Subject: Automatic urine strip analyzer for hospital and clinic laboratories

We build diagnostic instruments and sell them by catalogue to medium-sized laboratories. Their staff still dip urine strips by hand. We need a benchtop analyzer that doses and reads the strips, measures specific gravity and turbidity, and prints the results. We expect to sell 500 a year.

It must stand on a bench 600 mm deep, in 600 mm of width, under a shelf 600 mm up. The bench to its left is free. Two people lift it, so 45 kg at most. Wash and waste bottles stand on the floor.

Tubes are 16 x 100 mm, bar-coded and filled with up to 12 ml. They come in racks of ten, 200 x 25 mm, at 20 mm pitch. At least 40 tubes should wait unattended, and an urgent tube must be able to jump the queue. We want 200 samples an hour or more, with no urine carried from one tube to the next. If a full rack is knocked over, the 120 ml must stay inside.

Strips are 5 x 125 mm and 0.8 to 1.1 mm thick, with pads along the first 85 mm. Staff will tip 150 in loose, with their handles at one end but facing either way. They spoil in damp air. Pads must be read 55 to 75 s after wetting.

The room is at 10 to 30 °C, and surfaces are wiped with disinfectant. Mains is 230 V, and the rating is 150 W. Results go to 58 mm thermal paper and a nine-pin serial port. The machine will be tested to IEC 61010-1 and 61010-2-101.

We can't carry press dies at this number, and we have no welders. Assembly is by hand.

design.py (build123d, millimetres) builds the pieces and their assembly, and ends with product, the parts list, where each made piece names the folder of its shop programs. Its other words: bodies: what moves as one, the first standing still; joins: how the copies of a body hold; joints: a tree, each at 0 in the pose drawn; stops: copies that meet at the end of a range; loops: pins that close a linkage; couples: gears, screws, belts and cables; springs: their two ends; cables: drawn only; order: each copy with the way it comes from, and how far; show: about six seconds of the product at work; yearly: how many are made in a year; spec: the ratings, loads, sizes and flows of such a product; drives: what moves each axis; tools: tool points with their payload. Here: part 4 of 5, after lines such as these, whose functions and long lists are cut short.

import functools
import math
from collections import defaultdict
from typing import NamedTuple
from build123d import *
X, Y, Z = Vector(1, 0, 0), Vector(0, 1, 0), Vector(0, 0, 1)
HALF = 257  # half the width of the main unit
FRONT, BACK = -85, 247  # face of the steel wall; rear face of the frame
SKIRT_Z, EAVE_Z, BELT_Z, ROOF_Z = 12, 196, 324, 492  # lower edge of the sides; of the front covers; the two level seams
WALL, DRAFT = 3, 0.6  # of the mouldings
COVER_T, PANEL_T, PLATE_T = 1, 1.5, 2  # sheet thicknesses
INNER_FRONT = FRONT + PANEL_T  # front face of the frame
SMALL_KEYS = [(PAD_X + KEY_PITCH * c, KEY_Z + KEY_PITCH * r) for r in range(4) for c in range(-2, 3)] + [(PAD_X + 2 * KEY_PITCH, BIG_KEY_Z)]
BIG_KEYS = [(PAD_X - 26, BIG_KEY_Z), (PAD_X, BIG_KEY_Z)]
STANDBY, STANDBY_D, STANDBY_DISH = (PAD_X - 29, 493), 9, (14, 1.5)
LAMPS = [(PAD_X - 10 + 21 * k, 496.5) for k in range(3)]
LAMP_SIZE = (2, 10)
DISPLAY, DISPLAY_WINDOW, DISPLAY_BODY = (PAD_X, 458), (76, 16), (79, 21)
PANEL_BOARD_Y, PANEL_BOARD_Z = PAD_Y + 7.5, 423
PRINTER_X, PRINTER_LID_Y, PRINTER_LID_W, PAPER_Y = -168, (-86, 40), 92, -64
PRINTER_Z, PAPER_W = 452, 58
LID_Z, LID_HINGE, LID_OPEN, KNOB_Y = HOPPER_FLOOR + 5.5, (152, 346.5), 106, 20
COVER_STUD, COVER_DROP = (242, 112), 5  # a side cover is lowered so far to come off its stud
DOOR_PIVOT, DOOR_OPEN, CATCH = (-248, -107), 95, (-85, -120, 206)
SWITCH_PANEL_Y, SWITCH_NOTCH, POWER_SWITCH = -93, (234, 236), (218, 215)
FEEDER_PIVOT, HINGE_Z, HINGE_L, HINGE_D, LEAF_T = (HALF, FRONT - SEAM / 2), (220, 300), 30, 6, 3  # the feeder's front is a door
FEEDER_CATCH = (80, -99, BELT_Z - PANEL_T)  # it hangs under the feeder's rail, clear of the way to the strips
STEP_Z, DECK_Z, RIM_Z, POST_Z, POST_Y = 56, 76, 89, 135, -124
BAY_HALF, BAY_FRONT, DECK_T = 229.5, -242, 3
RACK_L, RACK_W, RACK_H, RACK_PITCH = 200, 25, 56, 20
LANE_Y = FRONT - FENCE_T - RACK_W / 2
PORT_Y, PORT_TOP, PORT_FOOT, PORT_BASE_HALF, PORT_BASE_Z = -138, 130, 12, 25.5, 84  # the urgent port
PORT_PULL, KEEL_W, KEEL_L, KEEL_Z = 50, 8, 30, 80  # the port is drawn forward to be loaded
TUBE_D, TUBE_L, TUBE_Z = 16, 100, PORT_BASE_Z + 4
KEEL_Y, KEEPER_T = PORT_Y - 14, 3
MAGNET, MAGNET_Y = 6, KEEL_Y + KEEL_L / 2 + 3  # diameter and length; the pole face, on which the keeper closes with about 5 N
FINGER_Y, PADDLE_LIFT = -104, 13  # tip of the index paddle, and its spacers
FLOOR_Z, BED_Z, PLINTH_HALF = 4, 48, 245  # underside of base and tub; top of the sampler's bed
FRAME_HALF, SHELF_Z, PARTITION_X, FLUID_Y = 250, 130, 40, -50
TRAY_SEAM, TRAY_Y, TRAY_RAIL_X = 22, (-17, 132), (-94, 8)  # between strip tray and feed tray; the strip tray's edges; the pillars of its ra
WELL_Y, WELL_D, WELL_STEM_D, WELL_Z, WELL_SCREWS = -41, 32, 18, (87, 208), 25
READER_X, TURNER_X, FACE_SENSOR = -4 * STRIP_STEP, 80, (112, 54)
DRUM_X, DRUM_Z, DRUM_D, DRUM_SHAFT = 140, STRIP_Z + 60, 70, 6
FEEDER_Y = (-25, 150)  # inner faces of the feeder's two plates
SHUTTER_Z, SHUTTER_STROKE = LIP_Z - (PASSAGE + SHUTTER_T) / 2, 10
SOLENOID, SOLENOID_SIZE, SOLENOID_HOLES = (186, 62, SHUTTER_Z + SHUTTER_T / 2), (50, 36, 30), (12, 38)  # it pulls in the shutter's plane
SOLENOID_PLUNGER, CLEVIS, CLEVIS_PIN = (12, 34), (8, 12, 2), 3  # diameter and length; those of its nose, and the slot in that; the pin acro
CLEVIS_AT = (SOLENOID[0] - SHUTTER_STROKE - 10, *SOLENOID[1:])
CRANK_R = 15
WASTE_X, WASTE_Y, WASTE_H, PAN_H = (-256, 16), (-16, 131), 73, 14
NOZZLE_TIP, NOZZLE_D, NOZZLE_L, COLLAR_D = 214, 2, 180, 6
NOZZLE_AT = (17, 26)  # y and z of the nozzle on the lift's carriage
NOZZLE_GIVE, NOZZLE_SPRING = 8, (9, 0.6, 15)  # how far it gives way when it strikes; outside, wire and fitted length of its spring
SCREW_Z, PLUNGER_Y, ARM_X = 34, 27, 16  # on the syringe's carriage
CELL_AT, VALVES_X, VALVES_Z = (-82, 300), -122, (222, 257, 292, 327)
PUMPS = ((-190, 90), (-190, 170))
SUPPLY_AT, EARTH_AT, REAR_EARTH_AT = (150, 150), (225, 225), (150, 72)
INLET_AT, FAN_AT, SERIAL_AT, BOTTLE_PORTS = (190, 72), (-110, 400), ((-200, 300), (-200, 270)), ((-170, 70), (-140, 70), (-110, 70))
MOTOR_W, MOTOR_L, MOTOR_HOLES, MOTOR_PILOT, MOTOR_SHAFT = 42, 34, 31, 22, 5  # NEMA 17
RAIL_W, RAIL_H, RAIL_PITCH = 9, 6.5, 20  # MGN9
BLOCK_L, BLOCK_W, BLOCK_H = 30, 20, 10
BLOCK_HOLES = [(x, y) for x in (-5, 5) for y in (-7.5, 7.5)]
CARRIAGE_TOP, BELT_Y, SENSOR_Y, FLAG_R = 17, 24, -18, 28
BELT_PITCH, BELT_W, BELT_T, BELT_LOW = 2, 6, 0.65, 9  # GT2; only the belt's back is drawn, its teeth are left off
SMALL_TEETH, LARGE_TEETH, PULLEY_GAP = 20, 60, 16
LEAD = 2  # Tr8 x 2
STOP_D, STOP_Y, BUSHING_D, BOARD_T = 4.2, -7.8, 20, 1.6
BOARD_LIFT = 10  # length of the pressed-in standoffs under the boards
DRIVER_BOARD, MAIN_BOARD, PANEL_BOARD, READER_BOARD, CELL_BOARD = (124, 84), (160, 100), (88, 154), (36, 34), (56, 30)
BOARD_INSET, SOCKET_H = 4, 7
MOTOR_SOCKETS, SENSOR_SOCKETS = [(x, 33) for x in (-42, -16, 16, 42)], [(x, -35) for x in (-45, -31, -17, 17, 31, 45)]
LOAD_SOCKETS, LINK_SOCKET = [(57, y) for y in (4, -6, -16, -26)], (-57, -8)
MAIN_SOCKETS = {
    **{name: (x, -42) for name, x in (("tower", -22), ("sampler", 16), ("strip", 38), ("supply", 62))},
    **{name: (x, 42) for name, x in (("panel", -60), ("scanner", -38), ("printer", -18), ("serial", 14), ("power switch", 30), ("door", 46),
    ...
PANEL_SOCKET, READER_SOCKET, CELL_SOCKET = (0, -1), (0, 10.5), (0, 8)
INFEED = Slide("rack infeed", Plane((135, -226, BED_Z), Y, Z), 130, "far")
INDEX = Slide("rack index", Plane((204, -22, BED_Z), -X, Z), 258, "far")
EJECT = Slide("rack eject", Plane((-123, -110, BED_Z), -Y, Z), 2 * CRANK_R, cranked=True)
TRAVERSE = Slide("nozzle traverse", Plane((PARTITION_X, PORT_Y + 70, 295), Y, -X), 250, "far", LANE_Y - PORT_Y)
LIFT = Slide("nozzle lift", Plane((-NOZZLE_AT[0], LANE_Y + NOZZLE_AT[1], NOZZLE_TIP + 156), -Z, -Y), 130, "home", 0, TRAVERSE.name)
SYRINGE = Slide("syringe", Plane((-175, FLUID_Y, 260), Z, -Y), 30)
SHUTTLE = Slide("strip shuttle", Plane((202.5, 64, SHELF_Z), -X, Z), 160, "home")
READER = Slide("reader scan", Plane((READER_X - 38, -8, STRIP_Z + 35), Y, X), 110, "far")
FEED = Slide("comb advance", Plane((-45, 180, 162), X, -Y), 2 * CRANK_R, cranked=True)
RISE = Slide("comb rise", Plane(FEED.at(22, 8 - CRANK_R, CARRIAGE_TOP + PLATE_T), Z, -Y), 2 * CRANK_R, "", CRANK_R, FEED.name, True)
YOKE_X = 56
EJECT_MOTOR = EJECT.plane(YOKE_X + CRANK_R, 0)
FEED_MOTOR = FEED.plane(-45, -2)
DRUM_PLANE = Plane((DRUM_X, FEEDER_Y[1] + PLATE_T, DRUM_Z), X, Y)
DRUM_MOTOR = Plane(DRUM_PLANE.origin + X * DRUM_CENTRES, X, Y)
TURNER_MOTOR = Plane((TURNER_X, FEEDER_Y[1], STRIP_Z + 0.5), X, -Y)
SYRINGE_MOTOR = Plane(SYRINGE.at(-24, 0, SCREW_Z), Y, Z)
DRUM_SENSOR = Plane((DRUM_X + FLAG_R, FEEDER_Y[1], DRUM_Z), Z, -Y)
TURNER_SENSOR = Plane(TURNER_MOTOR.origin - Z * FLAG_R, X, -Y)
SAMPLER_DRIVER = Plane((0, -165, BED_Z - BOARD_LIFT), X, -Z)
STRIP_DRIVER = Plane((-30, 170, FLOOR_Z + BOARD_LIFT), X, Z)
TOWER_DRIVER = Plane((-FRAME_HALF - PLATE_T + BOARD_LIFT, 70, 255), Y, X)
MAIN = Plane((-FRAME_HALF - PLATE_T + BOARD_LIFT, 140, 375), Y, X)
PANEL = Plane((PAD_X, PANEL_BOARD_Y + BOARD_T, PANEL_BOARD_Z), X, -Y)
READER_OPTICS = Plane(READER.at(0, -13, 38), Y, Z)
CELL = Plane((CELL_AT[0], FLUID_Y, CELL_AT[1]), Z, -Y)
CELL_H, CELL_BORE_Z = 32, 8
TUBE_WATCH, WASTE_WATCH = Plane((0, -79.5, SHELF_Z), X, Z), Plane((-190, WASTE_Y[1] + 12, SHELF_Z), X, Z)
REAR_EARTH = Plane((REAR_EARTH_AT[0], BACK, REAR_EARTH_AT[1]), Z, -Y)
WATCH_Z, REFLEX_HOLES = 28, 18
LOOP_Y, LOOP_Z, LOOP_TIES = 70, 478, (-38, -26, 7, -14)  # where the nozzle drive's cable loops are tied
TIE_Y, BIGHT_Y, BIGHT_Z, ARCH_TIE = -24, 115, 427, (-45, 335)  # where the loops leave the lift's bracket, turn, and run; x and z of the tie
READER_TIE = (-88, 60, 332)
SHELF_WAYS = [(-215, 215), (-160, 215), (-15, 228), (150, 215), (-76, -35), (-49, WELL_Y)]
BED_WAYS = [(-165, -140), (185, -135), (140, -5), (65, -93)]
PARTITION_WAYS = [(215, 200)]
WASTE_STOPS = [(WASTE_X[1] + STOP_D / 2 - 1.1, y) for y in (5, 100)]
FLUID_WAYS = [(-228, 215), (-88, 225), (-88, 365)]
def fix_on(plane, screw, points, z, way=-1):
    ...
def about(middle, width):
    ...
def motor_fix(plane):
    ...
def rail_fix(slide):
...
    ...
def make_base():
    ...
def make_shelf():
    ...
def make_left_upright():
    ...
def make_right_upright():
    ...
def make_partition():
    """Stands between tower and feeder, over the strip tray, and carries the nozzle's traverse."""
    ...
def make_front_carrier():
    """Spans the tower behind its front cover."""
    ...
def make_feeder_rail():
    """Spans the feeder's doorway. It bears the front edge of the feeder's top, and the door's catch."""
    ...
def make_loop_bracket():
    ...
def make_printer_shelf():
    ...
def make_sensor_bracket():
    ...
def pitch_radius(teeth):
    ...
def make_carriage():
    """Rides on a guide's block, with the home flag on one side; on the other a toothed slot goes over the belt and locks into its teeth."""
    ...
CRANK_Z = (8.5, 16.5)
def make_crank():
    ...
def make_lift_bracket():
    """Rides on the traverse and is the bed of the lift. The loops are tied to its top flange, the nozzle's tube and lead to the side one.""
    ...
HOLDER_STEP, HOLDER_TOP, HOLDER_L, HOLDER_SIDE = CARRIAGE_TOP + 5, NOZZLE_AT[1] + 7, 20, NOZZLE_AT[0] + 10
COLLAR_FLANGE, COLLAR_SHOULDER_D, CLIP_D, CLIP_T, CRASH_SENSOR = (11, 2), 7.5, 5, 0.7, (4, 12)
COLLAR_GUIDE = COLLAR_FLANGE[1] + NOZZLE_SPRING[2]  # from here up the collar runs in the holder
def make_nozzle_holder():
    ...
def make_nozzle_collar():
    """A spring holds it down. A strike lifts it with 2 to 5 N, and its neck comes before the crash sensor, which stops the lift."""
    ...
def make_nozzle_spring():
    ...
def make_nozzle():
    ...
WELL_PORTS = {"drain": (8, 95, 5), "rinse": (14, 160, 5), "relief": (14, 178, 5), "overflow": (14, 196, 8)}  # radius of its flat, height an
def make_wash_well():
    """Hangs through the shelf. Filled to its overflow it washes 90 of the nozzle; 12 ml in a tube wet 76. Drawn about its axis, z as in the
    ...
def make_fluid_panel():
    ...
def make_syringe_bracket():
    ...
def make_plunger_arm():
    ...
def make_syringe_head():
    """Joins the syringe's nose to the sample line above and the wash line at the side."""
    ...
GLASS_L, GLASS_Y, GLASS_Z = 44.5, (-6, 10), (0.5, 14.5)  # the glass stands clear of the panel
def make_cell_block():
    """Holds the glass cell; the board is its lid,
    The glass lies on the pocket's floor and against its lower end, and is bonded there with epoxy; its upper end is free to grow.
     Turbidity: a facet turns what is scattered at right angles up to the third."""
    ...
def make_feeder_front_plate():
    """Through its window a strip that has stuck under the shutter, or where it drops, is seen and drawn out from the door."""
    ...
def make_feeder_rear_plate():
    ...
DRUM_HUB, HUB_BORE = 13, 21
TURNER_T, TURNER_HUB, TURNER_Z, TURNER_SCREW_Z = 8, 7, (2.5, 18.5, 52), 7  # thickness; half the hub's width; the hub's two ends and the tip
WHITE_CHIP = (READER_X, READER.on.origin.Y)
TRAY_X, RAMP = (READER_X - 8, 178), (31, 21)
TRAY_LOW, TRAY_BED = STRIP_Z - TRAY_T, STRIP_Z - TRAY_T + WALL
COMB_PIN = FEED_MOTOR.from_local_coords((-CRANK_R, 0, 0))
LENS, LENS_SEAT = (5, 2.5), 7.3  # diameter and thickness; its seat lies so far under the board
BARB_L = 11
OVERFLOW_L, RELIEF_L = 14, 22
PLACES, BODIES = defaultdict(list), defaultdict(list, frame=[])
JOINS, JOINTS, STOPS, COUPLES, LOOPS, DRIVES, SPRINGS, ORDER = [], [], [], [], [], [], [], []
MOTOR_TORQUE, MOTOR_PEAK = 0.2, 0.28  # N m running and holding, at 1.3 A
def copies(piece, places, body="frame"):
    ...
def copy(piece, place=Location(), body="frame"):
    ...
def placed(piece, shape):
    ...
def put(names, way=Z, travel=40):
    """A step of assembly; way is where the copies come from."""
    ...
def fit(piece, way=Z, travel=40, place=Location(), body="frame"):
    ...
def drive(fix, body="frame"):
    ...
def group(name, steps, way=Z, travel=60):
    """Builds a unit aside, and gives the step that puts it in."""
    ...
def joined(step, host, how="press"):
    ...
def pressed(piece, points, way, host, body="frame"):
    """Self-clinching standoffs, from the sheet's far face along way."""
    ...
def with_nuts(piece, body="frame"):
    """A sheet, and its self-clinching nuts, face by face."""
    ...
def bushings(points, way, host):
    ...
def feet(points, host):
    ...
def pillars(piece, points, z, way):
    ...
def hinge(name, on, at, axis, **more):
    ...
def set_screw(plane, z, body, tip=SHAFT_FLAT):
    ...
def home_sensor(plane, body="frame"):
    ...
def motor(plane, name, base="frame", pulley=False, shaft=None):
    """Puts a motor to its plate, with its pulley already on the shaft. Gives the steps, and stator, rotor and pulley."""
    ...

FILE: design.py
def guide(slide, bed, sensor=True):
    """Stops, rail and block of a slide, and its home sensor."""
    up, name = slide.on.z_dir, slide.name
    rail, rider = copy(f"Rail {slide.travel + BLOCK_L}", slide.on, slide.base), copy("Guide block", slide.rider, name)
    ends = [-slide.pose, slide.travel - slide.pose]
    JOINTS.append({"name": name, "type": "slide", "on": slide.base, "moves": name, "at": slide.at(slide.pose, 0, RAIL_H), "axis": slide.on.x_dir, "range": ends})
    steps, fix = [put([rail, rider], up, 15)], rail_fix(slide)
    if slide.stops:
        steps.insert(0, pressed("Stop post", [slide.at(x, y, -PLATE_T) for x, y in slide.stops], up, bed, slide.base))
        STOPS.extend({"joint": name, "at": end, "between": [rider, post]} for end, post in zip(ends, steps[0]["put"]))
    covered = [p for p in fix.seats if (p - slide.at(slide.pose, 0, 3)).length < BLOCK_L / 2 + 3]
    steps.append(drive(fix._replace(seats=[p for p in fix.seats if p not in covered]), slide.base))
    if covered:
        steps.append({**drive(fix._replace(seats=covered), slide.base), "aside": {rider: slide.on.x_dir * min(40, ends[1])}})
    return steps + (home_sensor(slide.plane(0, SENSOR_Y), slide.base) if sensor else [])


def belt_axis(slide, bed, speed, clock=0):
    """A guide with motor, idler, belt and carriage; clock turns the motor's socket."""
    (driven, idle), up, name = slide.wheels, slide.on.z_dir, slide.name
    shaft, wheel = f"{name} motor", f"{name} idler"
    mounting, (stator, rotor, pulley) = motor(Plane(driven.location * Rot(0, 0, clock)), shaft, slide.base, True)
    hub, idler = copy("Idler hub", idle, slide.base), copy("Idler", idle, wheel)
    belt = copy(f"Belt {slide.travel + 2 * PULLEY_GAP}", slide.plane(-PULLEY_GAP, BELT_Y), slide.base)
    carriage = copy("Carriage", slide.rider, name)
    hinge(shaft, slide.base, driven.origin, up)
    hinge(wheel, slide.base, idle.origin, up)
    COUPLES.append({"follows": shaft, "drive": name, "ratio": 360 / (SMALL_TEETH * BELT_PITCH), "between": [pulley, carriage], "belt": belt})
    COUPLES.append({"follows": wheel, "drive": shaft, "between": [idler, pulley], "belt": belt})
    arm = pitch_radius(SMALL_TEETH) / 1000
    DRIVES.append({"joint": name, "by": [stator, rotor], "rated": round(MOTOR_TORQUE / arm), "peak": int(MOTOR_PEAK / arm), "speed": speed})
    return [*mounting, *guide(slide, bed), put([hub, idler], up, 20), drive(idler_fix(slide), slide.base), {"put": [belt], "in_place": "wound"}, put(carriage, up, 20)]


def rider(slide, piece, place=None):
    """What a carriage bears, and the four screws through both."""
    return [fit(piece, slide.on.z_dir, 20, place or slide.rider, slide.name), drive(rider_fix(slide), slide.name)]


def crank_drive(plane, name, pin, speed):
    mounting, (stator, rotor) = motor(plane, name)
    crank, dowel = copy("Crank", plane, name), copy(pin, plane.location * Pos(-CRANK_R, 0, CRANK_Z[0]), name)
    JOINS.append([dowel, crank, "press"])
    hinge(name, "frame", plane.origin, plane.z_dir)
    DRIVES.append({"joint": name, "by": [stator, rotor], "rated": MOTOR_TORQUE, "peak": MOTOR_PEAK, "speed": speed})
    return [*mounting, group(name + " with pin", [{"put": [crank]}, put(dowel, plane.z_dir, 12)], plane.z_dir, 12), set_screw(plane, sum(CRANK_Z) / 2, name)]


def board_on_standoffs(piece, plane, size, host):
    points = [plane.from_local_coords((x, y, -BOARD_LIFT)) for x, y in board_holes(size)]
    return [pressed("Board standoff", points, plane.z_dir, host), fit(piece, plane.z_dir, 15, plane), drive(board_fix(plane, size))]


def watcher(plane, name):
    """A reflex sensor on its bracket."""
    eye = Plane(plane.from_local_coords((0, PANEL_T, WATCH_Z)), X, -Y)
    steps = [{"put": [copy("Sensor bracket", plane)]}, fit("Reflex sensor", Y, 10, eye), drive(fix_on(eye, M3, [(x, 0) for x in about(0, REFLEX_HOLES)], PANEL_T))]
    return [group(name, steps), drive(watch_fix(plane))]


def barbs(*ports):
    return [fit("Barb", way, 8, Plane(at, z_dir=way)) for at, way in ports]


def first(piece, place=Location(), body="frame"):
    return {"put": [copy(piece, place, body)]}


def base_unit():
    return [
        *with_nuts("Base"),
        feet([(s * 215, y) for s in SIDES for y in (-55, 215)], "Base-1"),
        *board_on_standoffs("Driver board", STRIP_DRIVER, DRIVER_BOARD, "Base-1"),
        fit("Supply", place=Pos(*SUPPLY_AT, FLOOR_Z + PLATE_T)),
        drive(SUPPLY_FIX),
        put(copies("Pump", [Pos(x, y, FLOOR_Z + PLATE_T) for x, y in PUMPS])),
        drive(PUMP_FIX),
        fit("Earth lugs", place=Pos(*EARTH_AT, FLOOR_Z + PLATE_T)),
        drive(EARTH_FIX),
    ]


def well_port(name):
    flat, z, _ = WELL_PORTS[name]
    return (-flat, WELL_Y, z), -X


def shelf_unit():
    fittings = [fit(piece, way, 12, Plane(at, z_dir=way)) for piece, (at, way) in (("Relief valve", well_port("relief")), ("Overflow barb", well_port("overflow")))]
    well = [first("Wash well", Pos(0, WELL_Y, 0)), *barbs(well_port("rinse")), *fittings]
    return [
        *with_nuts("Shelf"),
        bushings([(x, y, SHELF_Z) for x, y in SHELF_WAYS], Z, "Shelf-1"),
        pressed("Stop post", [(x, y, SHELF_Z - PLATE_T) for x, y in WASTE_STOPS], Z, "Shelf-1"),
        *belt_axis(SHUTTLE, "Shelf-1", 100, 180),
        *rider(SHUTTLE, "Shuttle fork"),
        pillars("Pillar 65", TRAY_PILLARS, SHELF_Z, Z),
        pillars("Pillar 60", RAIL_PILLARS, SHELF_Z, Z),
        rails("Box rail", BOX_RAIL_Y, (SHELF_Z + BOX_RAIL_T, SHELF_Z)),
        drive(BOX_RAIL_FIX),
        *watcher(TUBE_WATCH, "tube sensor"),
        *watcher(WASTE_WATCH, "waste sensor"),
        group("wash well", well),
        drive(WELL_FIX),
        *barbs(well_port("drain")),
    ]


def reaction_feed():
    steps = [*with_nuts("Feed plate"), *guide(FEED, "Feed plate-1"), *crank_drive(FEED_MOTOR, "reaction feed", "Comb pin", 180), fit("Carriage", -Y, 20, FEED.rider, FEED.name)]
    cross = [*with_nuts("Cross plate", FEED.name), *guide(RISE, "Cross plate-1", False)]
    LOOPS.append({"between": ["reaction feed", RISE.name], "at": (COMB_PIN.X, COMB_FACE - 2, COMB_PIN.Z), "axis": Y})

    def on_comb(piece, y, way=Y):
        return put(copies(piece, [Plane((x, y, z), z_dir=way) for x, z in COMB_PILLARS], RISE.name), -Y, 10)

    plate = [first("Comb plate", body=RISE.name), on_comb("Pillar 35", COMB_Y[1]), drive(COMB_PILLAR_FIX, RISE.name)]
    steps += [group("cross guide", cross, -Y, 20), drive(rider_fix(FEED), FEED.name), group("comb plate", plate, -Y, 20), drive(COMB_FIX, RISE.name)]
    steps += [fit("Comb blade", -Y, 10, Pos(0, COMB_Y[1], 0), RISE.name), on_comb("Pillar 65", COMB_Y[0])]
    return [*steps, fit("Comb blade", -Y, 10, Pos(0, COMB_Y[0], 0), RISE.name), on_comb("Nut M3", COMB_Y[0] - PLATE_T, -Y)]


def feed_tray():
    return [first("Feed tray"), fit("Reflex sensor", -Z, 10, Plane((*FACE_SENSOR, TRAY_LOW), Y, Z)), drive(FACE_SENSOR_FIX)]


def strip_tray():
    name = "strip tray"
    JOINTS.append({"name": name, "type": "slide", "on": "frame", "moves": name, "at": (0, sum(TRAY_Y) / 2, TRAY_LOW), "axis": -X, "range": [0, TRAY_SEAM - TRAY_X[0]], "comes_out": True, "after": {"waste box": WASTE_X[1] - WASTE_X[0]}})
    return [first("Strip tray", body=name), joined(fit("White reference", Z, 10, Pos(*WHITE_CHIP, TRAY_BED - 1), name), "Strip tray-1", "glue")]


def rails(piece, ys, zs):
    """A pair, of which the front one is turned over."""
    return put(copies(piece, [Pos(0, y, z) * Rot(turn, 0, 0) for y, z, turn in zip(ys, zs, (180, 0))]), Z, 20)


def reader():
    return [
        *with_nuts("Reader bridge"),
        *belt_axis(READER, "Reader bridge-1", 50),
        *rider(READER, "Reader head"),
        joined(fit("Reader lens", -Z, 10, READER_OPTICS.offset(-LENS_SEAT - LENS[1]), READER.name), "Reader head-1", "glue"),
        fit("Reader board", Z, 10, READER_OPTICS, READER.name),
        drive(READER_BOARD_FIX, READER.name),
    ]


def feeder():
    drum_at, name = Pos(DRUM_X, 0, DRUM_Z), "strip drum"
    # The drum's pins are grooved where they are pressed in; the ridges are left off
    drum = [
        first("Drum", drum_at, name),
        joined(fit("Wiper", -Z, 15, drum_at, name), "Drum-1", "glue"),
        joined(fit("Drum pin", -Y, 26, Plane((DRUM_X, FEEDER_Y[0] + HUB_BORE, DRUM_Z), z_dir=-Y), name), "Drum-1"),
        joined(fit("Drum shaft", Y, 25, Plane((DRUM_X, FEEDER_Y[1] - HUB_BORE, DRUM_Z), z_dir=Y), name), "Drum-1"),
    ]
    mounting, (stator, rotor, pulley) = motor(Plane(DRUM_MOTOR.origin, -X, Y), "strip drum motor", pulley=True)
    flat_up = Plane(TURNER_MOTOR.origin, Z, -Y)
    turning, (turner_stator, turner_rotor) = motor(TURNER_MOTOR, "strip turner", shaft=flat_up)
    rear = [
        *with_nuts("Feeder rear plate"),
        joined(fit("Drum bush", -Y, 10, Plane((DRUM_X, FEEDER_Y[1], DRUM_Z), z_dir=Y)), "Feeder rear plate-1"),
        *home_sensor(DRUM_SENSOR),
        *home_sensor(TURNER_SENSOR),
        *mounting,
        *turning,
        fit("Turner", -Y, 25, TURNER_MOTOR, "strip turner"),
        set_screw(flat_up, TURNER_SCREW_Z, "strip turner"),
    ]
    coil = [copy("Solenoid", Pos(*SOLENOID)), copy("Solenoid plunger", Pos(*SOLENOID), "shutter")]
    solenoid = [*with_nuts("Solenoid bracket"), put(coil, Z, 10), drive(SOLENOID_FIX)]
    halves = [Pos(DRUM_X, FEEDER_MID, DRUM_Z) * Rot(0, 0, turn) for turn in (0, 180)]
    steps = [
        first("Feeder front plate"),
        joined(fit("Drum bush", Y, 10, Plane((DRUM_X, FEEDER_Y[0], DRUM_Z), z_dir=-Y)), "Feeder front plate-1"),
        put(copies("Cradle cheek", halves), Y, 20),
        drive(CRADLE_FIX[-1]),
        group("drum", drum, Y, 180),
        fit("Pocket floor", Y, 10),
        fit("Shutter", Y, 10, body="shutter"),
        group("rear plate", rear, Y, 60),
        drive(CRADLE_FIX[1]),
        put(copies("Funnel end", halves), Z, 55),
        *[drive(fix) for fix in FUNNEL_FIX.values()],
        group("solenoid", solenoid, X, 60),
        drive(SOLENOID_BRACKET_FIX),
        joined(fit("Clevis pin", -Z, 10, Pos(Vector(CLEVIS_AT) - Z * CLEVIS[0] / 2), "shutter"), coil[1]),
        fit("Drum pulley", Y, 25, DRUM_PLANE, name),
        set_screw(DRUM_PLANE, 5, name, DRUM_SHAFT / 2),
        {"put": [copy("Drum belt", Plane(DRUM_MOTOR.origin, -X, Y))], "in_place": "wound"},
    ]
    hinge(name, "frame", (DRUM_X, FEEDER_Y[1], DRUM_Z), Y, range=[-90, 90])
    hinge("strip drum motor", "frame", DRUM_MOTOR.origin, Y)
    hinge("strip turner", "frame", TURNER_MOTOR.origin, Y, range=[0, 180])
    JOINTS.append({"name": "shutter", "type": "slide", "on": "frame", "moves": "shutter", "at": SOLENOID, "axis": X, "range": [0, SHUTTER_STROKE]})  # the solenoid's own spring shuts it
    COUPLES.append({"follows": "strip drum motor", "drive": name, "between": [pulley, "Drum pulley-1"], "belt": "Drum belt-1"})
    ratio = LARGE_TEETH / SMALL_TEETH
    DRIVES.append({"joint": name, "by": [stator, rotor], "rated": round(0.9 * ratio * MOTOR_TORQUE, 2), "peak": round(0.9 * ratio * MOTOR_PEAK, 2), "speed": 180})
    DRIVES.append({"joint": "strip turner", "by": [turner_stator, turner_rotor], "rated": MOTOR_TORQUE, "peak": MOTOR_PEAK, "speed": 360})
    DRIVES.append({"joint": "shutter", "by": coil, "rated": 1.8, "peak": 3.8, "speed": 100})  # hot and cold, less the spring
    return steps


def nozzle_drive():
    steps = [
        *with_nuts("Partition"),
        pressed("Cover standoff", [(PARTITION_X, y, z) for x, y, z in TOWER_SIDE_FOOT.seats], X, "Partition-1"),
        bushings([(PARTITION_X, y, z) for y, z in PARTITION_WAYS], -X, "Partition-1"),
        fit("Barcode reader", -X, 10),
        drive(BARCODE_FIX),
        fit("Loop bracket", -X, 10),
        drive(LOOP_FIX),
        *belt_axis(TRAVERSE, "Partition-1", 200),
    ]
    name, collar_at = "nozzle spring", Plane(LIFT.at(HOLDER_L / 2 + COLLAR_GUIDE, *NOZZLE_AT), X, Z)
    nozzle = [first("Nozzle", Pos(0, LANE_Y, NOZZLE_TIP), name), joined(fit("Nozzle collar", Z, 60, collar_at, name), "Nozzle-1", "solder")]
    nozzle.append(fit("Nozzle spring", Z, 55, collar_at.offset(COLLAR_FLANGE[1]), name))
    JOINTS.append({"name": name, "type": "slide", "on": LIFT.name, "moves": name, "at": LIFT.at(0, *NOZZLE_AT), "axis": Z, "range": [0, NOZZLE_GIVE]})
    STOPS.extend({"joint": name, "at": end, "between": [piece, "Nozzle holder-1"]} for end, piece in ((0, "E-clip-1"), (NOZZLE_GIVE, "Nozzle collar-1")))
    SPRINGS.append({"copy": "Nozzle spring-1", "from": [name, collar_at.offset(COLLAR_FLANGE[1]).origin], "to": [LIFT.name, collar_at.offset(COLLAR_GUIDE).origin]})
    lift = [
        *with_nuts("Lift bracket", TRAVERSE.name),
        *belt_axis(LIFT, "Lift bracket-1", 150, 90),
        *rider(LIFT, "Nozzle holder"),
        group("nozzle", nozzle, -Z, 40),
        fit("E-clip", -Y, 10, Plane(collar_at.offset(COLLAR_GUIDE + HOLDER_L).origin, Y, Z), name),
        fit("Crash sensor", X, 10, Plane(LIFT.at(0, *NOZZLE_AT) + X * (COLLAR_D / 2 + 0.3), z_dir=X), LIFT.name),
        fit("Sensor nut", X, 10, Plane(LIFT.at(0, HOLDER_SIDE, NOZZLE_AT[1]), z_dir=X), LIFT.name),
    ]
    return [*steps, group("lift", lift, -X, 30), drive(rider_fix(TRAVERSE), TRAVERSE.name)]


HEAD_PORTS = [(SYRINGE_HEAD.from_local_coords((10, 0, SCREW_Z)), Z), (SYRINGE_HEAD.from_local_coords((1, -14, SCREW_Z)), X)]
CELL_PORTS = [(CELL.from_local_coords((s * CELL_BOARD[0] / 2, 0, CELL_BORE_Z)), Z * s) for s in SIDES]


def fluid_panel():
    name = SYRINGE.name
    unit = [copy("Syringe motor", SYRINGE_MOTOR), copy("Lead screw", SYRINGE_MOTOR, "syringe screw"), copy("Lead nut", Plane(SYRINGE.at(ARM_X - PLATE_T, 0, SCREW_Z), X, Z), name)]
    shoulder = Pos(SYRINGE_HEAD.from_local_coords((-10 - SYRINGE_SEAL, 0, SCREW_Z)))
    syringe = [copy("Syringe barrel", shoulder), copy("Syringe plunger", Pos(SYRINGE.at(ARM_X, PLUNGER_Y, SCREW_Z)), name)]
    screw = [first("Syringe bracket", SYRINGE.on), put(unit, -Z, 90), drive(motor_fix(SYRINGE_MOTOR)), fit("Plunger arm", Z, 70, SYRINGE.rider, name), drive(NUT_FIX, name)]
    head = [first("Syringe head", SYRINGE_HEAD), fit("Syringe seal", -Z, 5, shoulder), put(syringe, -Z, 12), *barbs(*HEAD_PORTS)]
    # The barbs' ends squeeze two O-rings from 1 to 0.75 against the bonded glass; they only seal
    seals = [fit("Cell seal", way, 8, Plane(at - way * (CELL_BOARD[0] - GLASS_L - 0.75) / 2, z_dir=way)) for at, way in CELL_PORTS]
    cell = [first("Cell block", CELL), joined(fit("Flow cell", Y, 20, CELL), "Cell block-1", "glue"), *seals, *barbs(*CELL_PORTS)]
    hinge("syringe screw", "frame", SYRINGE_MOTOR.origin, Z)
    COUPLES.append({"follows": "syringe screw", "drive": name, "ratio": -360 / LEAD, "between": unit[1:], "unit": True})
    DRIVES.append({"joint": name, "by": unit[:2], "rated": 60, "peak": 120, "speed": 15})
    return [
        *with_nuts("Fluid panel"),
        bushings([(x, FLUID_Y, z) for x, z in FLUID_WAYS], -Y, "Fluid panel-1"),
        *guide(SYRINGE, "Fluid panel-1"),
        fit("Carriage", -Y, 20, SYRINGE.rider, name),
        group("syringe drive", screw, -Y, 30),
        drive(SYRINGE_BRACKET_FIX),
        drive(rider_fix(SYRINGE), name),
        group("syringe", head, -Y, 50),
        drive(SYRINGE_HEAD_FIX),
        drive(PLUNGER_FIX, name),
        put(copies("Valve", [Plane((VALVES_X, FLUID_Y, z), X, -Y) for z in VALVES_Z]), -Y, 20),
        drive(VALVE_FIX),
        group("cell", cell, -Y, 20),
        fit("Cell board", -Y, 10, CELL.offset(CELL_H)),
        drive(CELL_FIX),
    ]


def wall_unit():
    return [
        *with_nuts("Steel wall"),
        joined(fit("Scanner window", Y, 10), "Steel wall-1", "glue"),
        joined(fit("Lane fence", -Y, 10), "Steel wall-1", "glue"),
        fit("Wall strip", -Y, 10),
        drive(WALL_STRIP_FIX),
        fit("Guard plate", -Y, 10),
        drive(GUARD_PLATE_FIX),
        fit("Door catch", Z, 10, Pos(*CATCH[:2], WALL_TOP)),
        drive(CATCH_FIX),
    ]


def switch_panel():
    at = Plane((POWER_SWITCH[0], SWITCH_PANEL_Y, POWER_SWITCH[1]), X, -Y)
    switch = put([copy("Power switch", at), copy("Switch lens", at)], -Y, 30)
    return [*with_nuts("Switch panel"), switch, fit("Switch nut", Y, 30, at.offset(-PANEL_T - 3))]


def feeder_rail():
    return [*with_nuts("Feeder rail"), fit("Door catch", -Z, 10, Plane(FEEDER_CATCH, -X, -Z)), drive(FEEDER_CATCH_FIX)]


def feeder_door():
    name = "feeder door"
    hinge(name, "frame", (*FEEDER_PIVOT, HINGE_Z[0]), Z, range=[0, DOOR_OPEN], holds_by="hand")  # the catch's magnet holds it shut
    hinges = [put([copy("Fixed leaf", Pos(*FEEDER_PIVOT, z)), copy("Door leaf", Pos(*FEEDER_PIVOT, z), name)], Y, 10) for z in HINGE_Z]
    return [first("Feeder front", body=name), *hinges, drive(FEEDER_FRONT_FIX, name), drive(FEEDER_STRIKER_FIX, name)]


def tower_front():
    keys = [(piece, Plane((x, KEY_BACK, z), X, -Y)) for piece, (x, z) in zip(("Start key", "Stop key", "Standby key"), (*BIG_KEYS, STANDBY))]
    pipes = copies("Light pipe", [Plane((x - LAMP_SIZE[0] / 2, PIPE_Y, z), Z, X) for x, z in LAMPS])
    switches = copies("Key switch", [Plane((x, PANEL_BOARD_Y, z), X, -Y) for x, z in (*SMALL_KEYS, *BIG_KEYS, STANDBY)])
    display = [first("Panel board", PANEL), joined(put(switches, -Y, 10), "Panel board-1", "solder"), joined(fit("Display", -Y, 10, Plane((DISPLAY[0], PANEL_BOARD_Y, DISPLAY[1]), X, -Y)), "Panel board-1", "solder")]
    return [
        first("Tower front"),
        joined(fit("Door pin", -Z, 18, Pos(*DOOR_PIVOT, BELT_Z - 8)), "Tower front-1", "glue"),
        joined(fit("Overlay", -Y, 10), "Tower front-1", "glue"),
        joined(put(pipes, Y, 10), "Tower front-1", "glue"),
        fit("Key mat", Y, 15),
        put([copy(*key) for key in keys], Y, 15),
        group("panel board", display, Y, 40),
        drive(PANEL_FIX),
        fit("Nozzle guard", Y, 80),
        drive(GUARD_FIX),
        group("carrier", with_nuts("Front carrier"), Y, 30),
        drive(CARRIER_FIX),
    ]

def rear_panel():
    fan = Plane((FAN_AT[0], BACK, FAN_AT[1]), X, Y)
    hinge("fan", "frame", fan.origin, Y)
    DRIVES.append({"joint": "fan", "by": ["Fan-1", "Fan wheel-1"], "rated": 0.003, "peak": 0.005, "speed": 15000})
    return [
        *with_nuts("Rear panel"),
        fit("Earth lugs", -Y, 10, REAR_EARTH),
        drive(REAR_EARTH_FIX),
        put([copy("Fan", fan), copy("Fan wheel", fan, "fan")], -Y, 10),
        drive(FAN_FIX),
        fit("Mains inlet", Y, 40, Plane((INLET_AT[0], BEHIND, INLET_AT[1]), X, Y)),
        drive(INLET_FIX),
        put(copies("Serial port", [Plane((x, BACK, z), X, Y) for x, z in SERIAL_AT]), -Y, 10),
        drive(SERIAL_FIX),
        put(copies("Bulkhead fitting", [Plane((x, BEHIND, z), X, Y) for x, z in BOTTLE_PORTS]), Y, 20),
        put(copies("Bulkhead nut", [Plane((x, BACK, z), X, -Y) for x, z in BOTTLE_PORTS]), -Y, 20),
    ]


def hopper():
    name, lock = "hopper lid", "lid lock"
    lid = [
        first("Hopper lid", body=name),
        fit("Lid knob", Z, 10, Pos(DRUM_X, KNOB_Y, LID_Z + WALL), lock),
        fit("Desiccant cup", -Z, 10, Pos(DRUM_X, KNOB_Y, LID_Z), lock),
        drive(KNOB_FIX, lock),
        joined(fit("Desiccant cap", -Z, 12, Pos(DRUM_X, KNOB_Y, LID_Z + CUP_LOW), lock), "Desiccant cup-1", "snap"),
    ]
    pins = [joined(fit("Hinge pin", X * -s, 15, Plane((DRUM_X + s * (LID_W / 2 + 4), *LID_HINGE), z_dir=X * -s), name), "Hopper lid-1", "glue") for s in SIDES]
    hinge(name, "frame", (DRUM_X, *LID_HINGE), -X, range=[0, LID_OPEN], holds_by="hand", after={lock: LOCK_TURN})
    hinge(lock, name, (DRUM_X, KNOB_Y, LID_Z), Z, range=[0, LOCK_TURN], holds_by=["Desiccant cup-1", "Hopper frame-1"])
    STOPS.extend({"joint": lock, "at": end, "between": ["Lid knob-1", "Hopper lid-1"]} for end in (0, LOCK_TURN))
    hooked = {"put": group("lid", lid)["put"], "path": [Y * 5.5, Z * 50]}
    return [fit("Hopper frame"), drive(HOPPER_FIX), joined(fit("Lid gasket", Z, 10), "Hopper frame-1", "glue"), hooked, *pins]


def sampler():
    steps = [
        *with_nuts("Sampler bed"),
        bushings([(x, y, BED_Z) for x, y in BED_WAYS], Z, "Sampler bed-1"),
        *board_on_standoffs("Driver board", SAMPLER_DRIVER, DRIVER_BOARD, "Sampler bed-1"),
        *belt_axis(INFEED, "Sampler bed-1", 30),
        *rider(INFEED, "Pawl bar"),
        *belt_axis(INDEX, "Sampler bed-1", 40, 90),
        *guide(EJECT, "Sampler bed-1"),
        *crank_drive(EJECT_MOTOR, "eject crank", "Yoke pin", 180),
        fit("Carriage", Z, 20, EJECT.rider, EJECT.name),
        *rider(EJECT, "Ejector"),
        pillars("Pillar 25", DECK_PILLARS, BED_Z, Z),
        pillars("Pillar 35", TUB_PILLARS, BED_Z - PLATE_T, -Z),
        group("tub", [first("Sampler tub"), feet([(s * 215, -215) for s in SIDES], "Sampler tub-1")], -Z, 60),
        drive(TUB_FIX),
    ]
    LOOPS.append({"type": "slot", "between": [EJECT.name, "eject crank"], "at": EJECT.at(YOKE_X, 0, CARRIAGE_TOP + 1), "axis": Z, "along": X})
    port = [first("Port base"), fit("Port magnet", -Z, 8, Plane((0, MAGNET_Y, DECK_Z + MAGNET / 2), z_dir=Y)), fit("Urgent port", Z, 10, body="urgent port"), fit("Port keeper", -Z, 10, body="urgent port"), drive(KEEPER_FIX, "urgent port")]
    JOINTS.append({"name": "urgent port", "type": "slide", "on": "frame", "moves": "urgent port", "at": (0, KEEL_Y, PORT_BASE_Z), "axis": -Y, "range": [0, PORT_PULL]})  # a magnet holds it at 0
    STOPS.extend({"joint": "urgent port", "at": end, "between": pair} for end, pair in ((0, ["Port keeper-1", "Port magnet-1"]), (PORT_PULL, ["Urgent port-1", "Port base-1"])))
    eyes = [Pos(x, y, DECK_Z - DECK_T) for x, y in DECK_SENSORS]
    top = [
        first("Deck"),
        joined(put(copies("Deck window", eyes), Z, 5), "Deck-1", "glue"),
        put(copies("Reflex sensor", eyes), -Z, 10),
        drive(DECK_SENSOR_FIX),
        group("port", port, Z, 10),
        drive(PORT_FIX),
        joined(fit("Tube", Z, 60, Pos(0, PORT_Y, TUBE_Z), "urgent port"), "Urgent port-1", "rests"),
        put([copy("Left cheek"), copy("Right cheek")], Z, 10),
        fit("Sampler shell", Z, 130),
        drive(SHELL_FIX),
    ]
    paddle = [
        put(copies("Spacer", [INDEX.plane(x, y, CARRIAGE_TOP) for x, y in BLOCK_HOLES], INDEX.name), Z, 10),
        fit("Index paddle", Y, 35, INDEX.plane(0, 0, PADDLE_LIFT), INDEX.name),
        drive(PADDLE_FIX, INDEX.name),
    ]
    return [*steps, group("sampler top", top, Z, 80), drive(DECK_FIX), drive(PORT_BASE_FIX), *paddle]


def upright_unit(piece, s):
    return [*with_nuts(piece), pressed("Cover stud", [(s * COVER_STUD[0], INNER_FRONT + PLATE_T, COVER_STUD[1])], -Y, piece + "-1")]


def analyzer():
    standoffs = pressed("Cover standoff", along(LEFT_COVER_FIX, HALF - FRAME_HALF), -X, "Left upright-1")
    left = [*upright_unit("Left upright", -1), standoffs, *board_on_standoffs("Driver board", TOWER_DRIVER, DRIVER_BOARD, "Left upright-1"), *board_on_standoffs("Main board", MAIN, MAIN_BOARD, "Left upright-1")]
    printer = [*with_nuts("Printer shelf"), fit("Printer", Z, 10, Pos(PRINTER_X, 0, PRINTER_Z)), drive(PRINTER_FIX)]
    door = [first("Service door", body="service door"), drive(STRIKER_FIX, "service door")]
    hinge("service door", "frame", (*DOOR_PIVOT, EAVE_Z), -Z, range=[0, DOOR_OPEN], holds_by="hand")  # the catch's magnet holds it shut
    JOINTS.append({"name": "waste box", "type": "slide", "on": "frame", "moves": "waste box", "at": (WASTE_X[0], sum(WASTE_Y) / 2, SHELF_Z), "axis": -X, "range": [0, WASTE_X[1] - WASTE_X[0]], "comes_out": True})
    racks = copies("Rack", [Pos(-PORT_BASE_HALF - 1.5 - RACK_L / 2, BAY_FRONT + 1 + RACK_W / 2 + (RACK_W + 0.3) * k, DECK_Z) for k in range(3)])
    return [
        *base_unit(),
        group("left upright", left, -X, 30),
        drive(BASE_FIX[-1]),
        group("shelf", shelf_unit(), X, 60),
        drive(SHELF_FIX[-1]),
        group("right upright", upright_unit("Right upright", 1), X, 40),
        drive(BASE_FIX[1]),
        drive(SHELF_FIX[1]),
        group("reaction feed", reaction_feed()),
        drive(FEED_FIX),
        group("feed tray", feed_tray()),
        drive(TRAY_FIX),
        rails("Tray rail", TRAY_Y, [TRAY_LOW + WALL / 2] * 2),
        drive(TRAY_RAIL_FIX),
        group("reader", reader(), Z, 100),
        drive(READER_FIX),
        group("feeder", feeder(), Z, 100),
        drive(FEEDER_FIX),
        group("nozzle drive", nozzle_drive(), Z, 100),
        drive(PARTITION_FIX),
        group("fluid panel", fluid_panel(), Z, 100),
        drive(FLUID_FOOT_FIX),
        drive(FLUID_SIDE_FIX),
        group("printer", printer),
        drive(PRINTER_SHELF_FIX),
        group("wall", wall_unit(), -Y, 30),
        drive(WALL_FIX),
        group("switch panel", switch_panel(), -Y, 50),
        *[drive(fix) for fix in SWITCH_PANEL_FIX.values()],
        group("feeder rail", feeder_rail(), Z, 50),
        *[drive(fix) for fix in FEEDER_RAIL_FIX.values()],
        group("feeder door", feeder_door(), -Y, 50),
        drive(HINGE_FIX),
        group("door", door, -Y, 40),
        drive(PIVOT_FIX),
        {"put": group("tower front", tower_front())["put"], "path": [Z * 9, Y * -90]},
        *[drive(fix) for fix in CARRIER_SIDE_FIX.values()],
        group("rear panel", rear_panel(), Y, 50),
        drive(REAR_FIX),
        group("sampler", sampler(), -Y, 130),
        *[drive(fix) for fix in SAMPLER_FIX.values()],
        *[{"put": [copy(cover)], "path": [Z * -COVER_DROP, X * s * 30]} for cover, s in zip(("Left cover", "Right cover"), SIDES)],
        fit("Tower side", Z, 190),
        *[drive(fix) for fix in (*SIDE_FIX.values(), LEFT_COVER_FIX, TOWER_SIDE_FIX, TOWER_SIDE_FOOT)],
        {"put": [copy("Tower top")], "path": [Y * 9, Z * 40]},
        drive(TOWER_TOP_FIX),
        fit("Feeder top"),
        drive(FEEDER_TOP_FIX),
        *hopper(),
        group("strip tray", strip_tray(), -X, 290),
        fit("Waste box", -X, 280, body="waste box"),
        joined(fit("Paper roll", Z, 80, Pos(PRINTER_X, 0, PRINTER_Z)), "Printer-1", "rests"),
        joined(fit("Printer lid", Z, 10), "Tower top-1", "rests"),
        joined(fit("Printout", Z, 30, Pos(PRINTER_X, 0, PRINTER_Z)), "Printer-1", "rests"),
        *[joined(put(rack, Z, 30), "Deck-1", "rests") for rack in racks],
    ]


ORDER.extend(analyzer())

# ---------------------------------------------------------------- cables and tubes
class Port(NamedTuple):
    """Where a cable or tube ends, and the way in which it leaves."""

    at: Vector
    way: Vector
    body: str = "frame"


def port(piece, n, at, way):
    plane, name = Plane(PLACES[piece][n - 1]), f"{piece}-{n}"
    return Port(plane.from_local_coords(at), plane.from_local_coords(way) - plane.origin, next(body for body, names in BODIES.items() if name in names))


def socket(piece, n, at):
    return port(piece, n, (*at, BOARD_T + SOCKET_H), Z)


def winding(n, piece="Motor"):
    return port(piece, n, (0, MOTOR_W / 2 + 5, 2.5 - MOTOR_L), Y)


def home(n):
    return port("Home sensor", n, (0, -6.5, 3), -Y)


def reflex(n, side=-1):
    return port("Reflex sensor", n, (12.5 * side, 0, -3), X * side)


def valve(n, side, y=0):
    return port("Valve", n, (14 * side, y, 11), X * side)


def barb(n):
    return port("Barb", n, (0, 0, BARB_L), Z)


def terminal(n):
    return port("Supply", 1, (72, 9 * n - 50, 16), Z)


def main(name):
    return socket("Main board", 1, MAIN_SOCKETS[name])


def run(d, start, legs, end):
    """Square legs with rounded corners. Each word moves one coordinate, to its number or else to that of the end."""
    points = [start.at]
    for word in legs.split():
        k, here = "xyz".index(word[0]), list(points[-1])
        here[k] = float(word[1:]) if word[1:] else tuple(end.at)[k]
        points.append(Vector(here))
    through = [[start.body, start.at, start.way]]
    for a, b, c in zip(points, points[1:], points[2:]):
        into, out = (b - a).normalized(), (c - b).normalized()
        through += [[start.body, b - into * 3.2 * d, into], [start.body, b + out * 3.2 * d, out]]
    return [*through, [end.body, end.at, -end.way]]


def cable(kind, start, legs, end, loop=()):
    """A loop, from a moving part to the start, hangs free."""
    d, finish = kind
    return {"d": d, "finish": finish, "through": [*[[p.body, p.at, p.way] for p in loop], *run(d, start, legs, end)]}


def leads(start, legs, end):
    """A red and a black wire side by side."""
    middle, wires = run(2, start, legs, end), []
    for s, finish in zip(SIDES, ("#c0281e plastic", "black plastic")):
        shift = (X + Y + Z) * 0.4 * s
        wires.append({"d": 1.1, "finish": finish, "through": [[body, at + shift - way * shift.dot(way), way] for body, at, way in middle]})
    return wires


def tied(n):
    """Under the loop bracket."""
    return Port(Vector(LOOP_TIES[n], LOOP_Y, LOOP_Z - 2.5), -Y)


def riding(slide, at, way):
    return Port(Vector(at), way, slide.name)


def bight(n):
    """A loop from its tie on the lift's bracket. It rolls half as far as the traverse runs, and at full stroke is 25 short of the rear panel."""
    x, low, r = LOOP_TIES[n], BIGHT_Z, (tied(n).at.Z - BIGHT_Z) / 2
    return [riding(TRAVERSE, (x, TIE_Y, low), Y), Port(Vector(x, BIGHT_Y - r, low), Y), Port(Vector(x, BIGHT_Y, low + r), Z), Port(Vector(x, BIGHT_Y - r, low + 2 * r), -Y)]


def arch(n, start, r):
    """Rises from x = start on the lift and rolls with it, down to the bracket's side tie; there it turns up round r, to tie n and its loop."""
    (x, z), y, top = ARCH_TIE, LANE_Y + 7.5 - r, BIGHT_Z - 3
    x, back = x - 1.5, y + 2 * r
    over = [(((start + x) / 2, y, top), -X), ((x, y, top - (start - x) / 2), -Z), ((x, y, z - 10), -Z), ((x, y + r, z - 10 - r), Y), ((x, back, z - 10), Z)]
    up = [((x, back, top - 2 * r - 8), Z), ((x + 12, back, BIGHT_Z - 2 * (r - 4)), X), ((LOOP_TIES[n], -73, BIGHT_Z), Y)]
    return [*[riding(TRAVERSE, at, way) for at, way in over + up], *bight(n)]


TOWER, STRIP, SAMPLER = [functools.partial(socket, "Driver board", n) for n in (1, 2, 3)]
LINK, PHASES, SIGNAL = (4, "grey plastic"), (3, "black plastic"), (2, "#3c6eb4 plastic")
LIVE, NEUTRAL, EARTH, LIQUID, SAMPLE = (2.5, "brown plastic"), (2.5, "blue plastic"), (2.5, "#7dae2e plastic"), (3, "white plastic"), (1.6, "white plastic")
OVERFLOW = (6, "white plastic")
LIFT_LOOP = [winding(7), riding(TRAVERSE, (LOOP_TIES[2], TIE_Y - 7, BIGHT_Z), Y), *bight(2)]
LIFT_HOME_LOOP = [home(7), riding(TRAVERSE, (-51, -75, 385), Z), riding(TRAVERSE, (-51, -68, 420), Z), riding(TRAVERSE, (-44, -62, BIGHT_Z + 1), X), riding(TRAVERSE, (LOOP_TIES[0], -54, BIGHT_Z), Y), *bight(0)]
READER_LOOP = [socket("Reader board", 1, READER_SOCKET), riding(READER, (-88, -12, 275), Z)]
NOZZLE_LOOP = [port("Nozzle", 1, (0, 0, NOZZLE_L), Z), *arch(1, 0, 6)]
CRASH_LOOP = [port("Crash sensor", 1, (0, 0, CRASH_SENSOR[1]), Z), riding(LIFT, (22, LANE_Y - 1, 378), Z), *arch(3, 22, 9)]

# Mains, 100 to 240 V, 250 VA: C14 inlet with switch, fuse and filter, to the enclosed supply. Earth goes to its own screw on the base,
# and from there to the supply and the rear panel. Only these three lie next to the mains; the other sheets are bonded through their screws.
# +24 V, 6.25 A, from the supply to the main board, which fuses each branch: logic 1 A, printer 1 A, fan and door switches 0.5 A.
# VM, 24 V, from the safety relay: the three drivers, each by its link (3 A plugs, a 2 A fuse to each). The stop key and either door's switch
# drop the relay; the processor reads them, and moves nothing again until the start key is pressed.
# +5 V, 2 A, from the main board's converter: processor, panel, reader, cell, both bar-code readers. Each driver makes 5 V, 1 A, for its sensors.
# Each stepper, 1.3 A a phase, has a TMC2226, which halves that at standstill. Each valve (0.1 A), pump (0.17 A, 1 A to start) and the solenoid
# (0.8 A for half a second) has a MOSFET of 4 A and a diode; no pump starts while the solenoid pulls. Each sensor has an input. That of the face
# sensor is analogue and reads three levels: no strip, the white back of one that lies right, and the darker pad of one that must be turned.
# Strip driver: shuttle, drum, turner, reaction feed and their home sensors; face and tube sensors; shutter, wash pump, drain pump.
# Tower driver: traverse, lift, syringe, reader and their home sensors; crash and waste sensors; four valves.
# Sampler driver: infeed, index, eject and their home sensors; two rack sensors; the urgent port's sensor.
# Plugs at the main board, JST, by series and ways: supply VH 2; either door XH 2; power switch XH 3; printer XH 4; bar-code reader XH 5;
# links XH 6 (sampler), XH 7 (strip) and XH 9 (tower); reader and cell XH 8; fan PH 2; host port PH 3; hand-held reader PH 4; panel PH 6.
# The three drivers are one board, so some sockets of the strip and sampler drivers stay empty. The steppers have no brakes or encoders.
# Liquids: valve 4 joins the syringe's head to the cell or to the rinse; valve 3 shuts the cell against the relief valve (2 bar, into the well), so
# that the syringe draws and doses through the nozzle; valve 1 lets the drain pump draw on the cell or the well; valve 2 sends rinse to the head
# or the well. The well's overflow runs by gravity to the waste bottle.
# Fixed runs are tied in bundles to adhesive mounts, and each tube ends in a silicone sleeve; ties and sleeves are left off
CABLES = [
    cable(LIQUID, barb(2), "x-54 y x-75 y-33 z135 x-54 y x-90 z x", valve(1, 1, -4)),  # well to the drain valve
    cable(SAMPLE, valve(4, 1, 4), "x-93 y-72 x z345 y z", barb(6)),  # valve 4 to the cell
    cable(SAMPLE, barb(5), "z247 x-144 y-72 z y x", valve(3, -1)),  # cell to valve 3
    cable(SAMPLE, valve(3, 1, -4), "x-99 y-72 z y x", valve(1, 1, 4)),  # valve 3 to the drain valve
    cable(SAMPLE, valve(4, 1, -4), "x-102 y-72 z y x", valve(2, 1, 4)),  # rinse for the syringe
    cable(SAMPLE, barb(4), "x-171 z y x", valve(4, -1)),  # syringe to valve 4
    cable(SAMPLE, tied(1), "y57 x-126 y x z", barb(3), NOZZLE_LOOP),  # nozzle to syringe
    cable(SAMPLE, valve(2, 1, -4), "x-54 z x-42 y x", barb(1)),  # rinse for the well
    cable(SAMPLE, valve(3, 1, 4), "x-99 y-78 z x-42 y x", port("Relief valve", 1, (0, 0, RELIEF_L), Z)),  # relief into the well
    cable(OVERFLOW, port("Overflow barb", 1, (0, 0, OVERFLOW_L), Z), "x-48 z111 x z y", port("Bulkhead fitting", 3, (0, 0, -16), -Z)),  # overflow to the waste bottle
    cable(LIQUID, valve(2, -1), "x-147 y-81 z141 x-57 y-33 x-81 z66 x-117 y x z", port("Pump", 1, (-5, -7, 41), Z)),  # wash pump to valve 2
    cable(LIQUID, valve(1, -1), "x-147 z243 x-93 z222 y-39 x-72 z117 x-117 z75 y x z", port("Pump", 2, (-5, -7, 41), Z)),  # drain valve to its pump
    cable(LIQUID, port("Pump", 2, (-5, 7, 41), Z), "z x y", port("Bulkhead fitting", 1, (0, 0, -16), -Z)),  # to the waste bottle
    cable(LIQUID, port("Pump", 1, (-5, 7, 41), Z), "z x y", port("Bulkhead fitting", 2, (0, 0, -16), -Z)),  # from the wash bottle
    cable(LIVE, port("Mains inlet", 1, (7, 12, -34), -Z), "y x z", terminal(5)),  # live
    cable(NEUTRAL, port("Mains inlet", 1, (-7, 12, -34), -Z), "y z40 x z", terminal(6)),  # neutral
    cable(EARTH, port("Mains inlet", 1, (0, -4, -34), -Z), "y204 z y x", port("Earth lugs", 1, (-16, 0, 2), -X)),  # earth
    cable(EARTH, port("Earth lugs", 1, (0, -4.2, 2), -Y), "y210 x243 y z31 x z", terminal(7)),  # earth of the supply
    cable(EARTH, port("Earth lugs", 2, (-16, 0, 2), -X), "z28 x240 z y x", port("Earth lugs", 1, (4.2, 0, 2), X)),  # earth of the rear panel
    cable(LINK, terminal(2), "z42 x177 y240 x-156 y213 z y240 x-219 y x", main("supply")),  # 24 V and its return
    cable(LINK, main("tower"), "x-219 z y x", TOWER(LINK_SOCKET)),  # link to the tower driver
    cable(LINK, main("strip"), "x-162 y210 z40 y x z", STRIP(LINK_SOCKET)),  # link to the strip driver
    cable(LINK, main("sampler"), "x-204 z306 y216 x-162 z12 x-99 y-84 z39 y z12 x z", SAMPLER(LINK_SOCKET)),  # link to the sampler
    cable(PHASES, winding(2), "z198 x-18 y231 z111 y x z", STRIP(MOTOR_SOCKETS[0])),  # reaction feed motor
    cable(PHASES, winding(5), "z240 y216 x150 z48 y237 x y z", STRIP(MOTOR_SOCKETS[1])),  # turner motor
    cable(PHASES, winding(4), "z307 y156 x156 z136 y216 z115 y240 x y z", STRIP(MOTOR_SOCKETS[2])),  # drum motor
    cable(PHASES, winding(1), "y x z", STRIP(MOTOR_SOCKETS[3])),  # shuttle motor
    cable(PHASES, winding(6), "z205 x45 y132 x-114 z x-153 y x", TOWER(MOTOR_SOCKETS[3])),  # traverse motor
    cable(PHASES, winding(3), "z310 y z x", TOWER(MOTOR_SOCKETS[2])),  # reader motor
    cable(PHASES, winding(8), "x y z", SAMPLER(MOTOR_SOCKETS[3])),  # infeed motor
    cable(PHASES, winding(9), "x y z", SAMPLER(MOTOR_SOCKETS[1])),  # index motor
    cable(PHASES, winding(10), "x-84 y-219 x y z", SAMPLER(MOTOR_SOCKETS[0])),  # eject motor
    cable(PHASES, winding(1, "Syringe motor"), "x-222 z235 y-63 z214 y-42 z y x", TOWER(MOTOR_SOCKETS[0])),  # syringe motor
    cable(PHASES, tied(2), "y x-78 z337 x-123 z x", TOWER(MOTOR_SOCKETS[1]), LIFT_LOOP),  # lift motor
    cable(PHASES, Port(Vector(READER_TIE) - Z * 2, Y), "y87 z y x", main("reader"), READER_LOOP),  # reader
    cable(PHASES, socket("Cell board", 1, CELL_SOCKET), "y-108 z366 y x-222 z x", main("cell")),  # refractometer and turbidity cell
    cable(PHASES, port("Panel board", 1, (*PANEL_SOCKET, -SOCKET_H), -Z), "y-98 z440 y z x", main("panel")),  # keypad, display and stop key
    cable(PHASES, port("Printer", 1, (0, 34, 12), Y), "y z x", main("printer")),  # printer
    cable(SIGNAL, port("Barcode reader", 1, (sum(BARCODE_X) / 2, BARCODE_Y[1], BARCODE_Z - 15), Y), "y-9 x-51 y-36 z300 x-75 z363 y z x", main("scanner")),  # bar-code reader
    cable(SIGNAL, port("Serial port", 1, (0, 0, -12), -Z), "y z x", main("serial")),  # host port
    cable(SIGNAL, port("Serial port", 2, (0, 0, -12), -Z), "y225 x-214 z y x", main("hand reader")),  # hand-held bar-code reader
    cable(PHASES, port("Power switch", 1, (0, 0, -23), -Z), "y-45 z195 x246 y235 x110 y215 x15 z395 x-190 y z x", main("power switch")),  # power switch, round the right of the strip path and behind it
    *leads(port("Door catch", 1, (0, 20, 8), Y), "y-54 x-237 z400 y x-222 z x", main("door")),  # service door's switch
    *leads(port("Door catch", 2, (0, 20, 8), Y), "y-71 z240 x50 y210 z204 x24 z386 x-222 y z x", main("feeder door")),  # feeder door's switch, along the partition
    *leads(port("Fan", 1, (-40, 0, -12), -X), "x-225 z y x", main("fan")),  # fan
    cable(SIGNAL, home(5), "z136 x51 y210 x147 z40 y x z", STRIP(SENSOR_SOCKETS[3])),  # turner at home
    cable(SIGNAL, home(1), "y144 x33 y228 z147 x-9 z111 y150 z30 x y z", STRIP(SENSOR_SOCKETS[5])),  # shuttle at home
    cable(SIGNAL, home(8), "x-141 z238 x-228 y-69 z y-27 x-213 y x", TOWER(SENSOR_SOCKETS[0])),  # syringe at home
    cable(SIGNAL, port("Home sensor", 3, (-12, 0, 1.5), -X), "y-30 x-102 y-45 z240 x-210 z y x", TOWER(SENSOR_SOCKETS[1])),  # reader at home
    cable(SIGNAL, home(6), "z328 y153 x-123 z y x", TOWER(SENSOR_SOCKETS[3])),  # traverse at home
    cable(SIGNAL, home(11), "x-168 z67 y-144 z13 x y z", SAMPLER(SENSOR_SOCKETS[0])),  # eject at home
    cable(SIGNAL, home(10), "y12 x z19 y z", SAMPLER(SENSOR_SOCKETS[2])),  # index at home
    cable(SIGNAL, home(9), "x168 y-147 x183 z67 y z13 x z", SAMPLER(SENSOR_SOCKETS[5])),  # infeed at home
    cable(SIGNAL, port("Home sensor", 2, (3, -4.5, 3), X), "x21 y225 x-18 z117 y x z", STRIP(SENSOR_SOCKETS[0])),  # reaction feed at home
    cable(SIGNAL, port("Home sensor", 4, (0, 6.5, 2), Y), "x148 z236 y190 x135 z200 y220 x148 z100 x120 z34 x y z", STRIP(SENSOR_SOCKETS[4])),  # drum at home
    cable(SIGNAL, tied(0), "y60 x-123 y75 z y x", TOWER(SENSOR_SOCKETS[2]), LIFT_HOME_LOOP),  # lift at home
    cable(SIGNAL, tied(3), "y62 z462 x-150 z300 x-180 z240 y z x", TOWER(SENSOR_SOCKETS[4]), CRASH_LOOP),  # crash sensor
    cable(SIGNAL, reflex(6), "x-111 y-159 x-162 y-144 z18 x y z", SAMPLER(SENSOR_SOCKETS[1])),  # urgent port at home
    cable(SIGNAL, reflex(1), "x-45 z138 y-45 z88 x y z", STRIP(SENSOR_SOCKETS[1])),  # tube sensor
    cable(SIGNAL, reflex(3), "y33 z168 x y-36 z88 y z", STRIP(SENSOR_SOCKETS[2])),  # face sensor
    cable(SIGNAL, reflex(2), "x-210 z y x", TOWER(SENSOR_SOCKETS[5])),  # waste sensor
    cable(SIGNAL, reflex(4), "x65 z21 y-117 x y z", SAMPLER(SENSOR_SOCKETS[3])),  # rack sensor, straight down through the bed
    cable(SIGNAL, reflex(5, 1), "x189 y z12 y-117 x y z", SAMPLER(SENSOR_SOCKETS[4])),  # rack sensor
    *leads(port("Solenoid", 1, (SOLENOID_SIZE[0], 0, 0), X), "x246 y213 x153 z37 x y z", STRIP(LOAD_SOCKETS[0])),  # shutter
    *leads(port("Pump", 2, (58, 0, 17), X), "x-6 z37 y150 x y z", STRIP(LOAD_SOCKETS[1])),  # drain pump
    *leads(port("Pump", 1, (58, 0, 17), X), "x-12 z46 y z31 x z", STRIP(LOAD_SOCKETS[2])),  # wash pump
    *leads(port("Valve", 1, (0, 0, 42), Z), "y-108 z237 x z216 y x-219 z x", TOWER(LOAD_SOCKETS[3])),  # valve 1
    *leads(port("Valve", 2, (0, 0, 42), Z), "y-99 x-228 z216 y111 x-213 z y x", TOWER(LOAD_SOCKETS[2])),  # valve 2
    *leads(port("Valve", 3, (0, 0, 42), Z), "y-99 x-57 y-45 z x-216 y x", TOWER(LOAD_SOCKETS[1])),  # valve 3
    *leads(port("Valve", 4, (0, 0, 42), Z), "y-99 x-54 y-42 x-213 z y x", TOWER(LOAD_SOCKETS[0])),  # valve 4
]


if __name__ == "__main__":
    assembly = Compound(
        children=[
            *placed("Tower front", make_tower_front()),  # Tower front
            *placed("Service door", make_service_door()),  # Service door
            *placed("Nozzle guard", make_nozzle_guard()),  # Nozzle guard
            *placed("Tower top", make_tower_top()),  # Tower top
            *placed("Printer lid", make_printer_lid()),  # Printer lid
            *placed("Feeder front", make_feeder_front()),  # Feeder front
            *placed("Feeder top", make_feeder_top()),  # Feeder top
            *placed("Hopper frame", make_hopper_frame()),  # Hopper frame
            *placed("Hopper lid", make_hopper_lid()),  # Hopper lid
            *placed("Lid knob", make_lid_knob()),  # Lid knob
            *placed("Desiccant cup", make_desiccant_cup()),  # Desiccant cup
            *placed("Desiccant cap", make_desiccant_cap()),  # Desiccant cap
            *placed("Lid gasket", make_lid_gasket()),  # Lid gasket
            *placed("Sampler shell", make_sampler_shell()),  # Sampler shell
            *placed("Waste box", make_waste_box()),  # Waste box
            *placed("Box rail", make_box_rail()),  # Box rail
            *placed("Overlay", make_overlay()),  # Overlay
            *placed("Key mat", make_key_mat()),  # Key mat
            *placed("Start key", make_start_key()),  # Start key
            *placed("Stop key", make_stop_key()),  # Stop key
            *placed("Standby key", make_standby_key()),  # Standby key
            *placed("Light pipe", make_light_pipe()),  # Light pipe
            *placed("Left cover", make_left_cover()),  # Left cover
            *placed("Right cover", make_right_cover()),  # Right cover
            *placed("Tower side", make_tower_side()),  # Tower side
            *placed("Rear panel", make_rear_panel()),  # Rear panel
            *placed("Switch panel", make_switch_panel()),  # Switch panel
            *placed("Steel wall", make_steel_wall()),  # Steel wall
            *placed("Wall strip", make_wall_strip()),  # Wall strip
            *placed("Guard plate", make_guard_plate()),  # Guard plate
            *placed("Scanner window", make_scanner_window()),  # Scanner window
            *placed("Lane fence", make_lane_fence()),  # Lane fence
            *placed("Deck", make_deck()),  # Deck
            *placed("Deck window", make_deck_window()),  # Deck window
            *placed("Left cheek", make_left_cheek()),  # Left cheek
            *placed("Right cheek", make_right_cheek()),  # Right cheek
            *placed("Port base", make_port_base()),  # Port base
            *placed("Urgent port", make_urgent_port()),  # Urgent port

            *placed("Port keeper", make_port_keeper()),  # Port keeper
            *placed("Sampler tub", make_sampler_tub()),  # Sampler tub
            *placed("Sampler bed", make_sampler_bed()),  # Sampler bed
            *placed("Pawl bar", make_pawl_bar()),  # Pawl bar
            *placed("Ejector", make_ejector()),  # Ejector
            *placed("Index paddle", make_index_paddle()),  # Index paddle
            *placed("Base", make_base()),  # Base
            *placed("Shelf", make_shelf()),  # Shelf
            *placed("Left upright", make_left_upright()),  # Left upright
            *placed("Right upright", make_right_upright()),  # Right upright
            *placed("Partition", make_partition()),  # Partition
            *placed("Front carrier", make_front_carrier()),  # Front carrier
            *placed("Feeder rail", make_feeder_rail()),  # Feeder rail
            *placed("Loop bracket", make_loop_bracket()),  # Loop bracket
            *placed("Printer shelf", make_printer_shelf()),  # Printer shelf
            *placed("Sensor bracket", make_sensor_bracket()),  # Sensor bracket
            *placed("Carriage", make_carriage()),  # Carriage
            *placed("Crank", make_crank()),  # Crank
            *placed("Lift bracket", make_lift_bracket()),  # Lift bracket
            *placed("Nozzle holder", make_nozzle_holder()),  # Nozzle holder
            *placed("Nozzle collar", make_nozzle_collar()),  # Nozzle collar
            *placed("Nozzle spring", make_nozzle_spring()),  # Nozzle spring
            *placed("Nozzle", make_nozzle()),  # Nozzle
            *placed("Wash well", make_wash_well()),  # Wash well
            *placed("Fluid panel", make_fluid_panel()),  # Fluid panel
            *placed("Syringe bracket", make_syringe_bracket()),  # Syringe bracket
            *placed("Plunger arm", make_plunger_arm()),  # Plunger arm
            *placed("Syringe head", make_syringe_head()),  # Syringe head
            *placed("Cell block", make_cell_block()),  # Cell block
            *placed("Feeder front plate", make_feeder_front_plate()),  # Feeder front plate
            *placed("Feeder rear plate", make_feeder_rear_plate()),  # Feeder rear plate
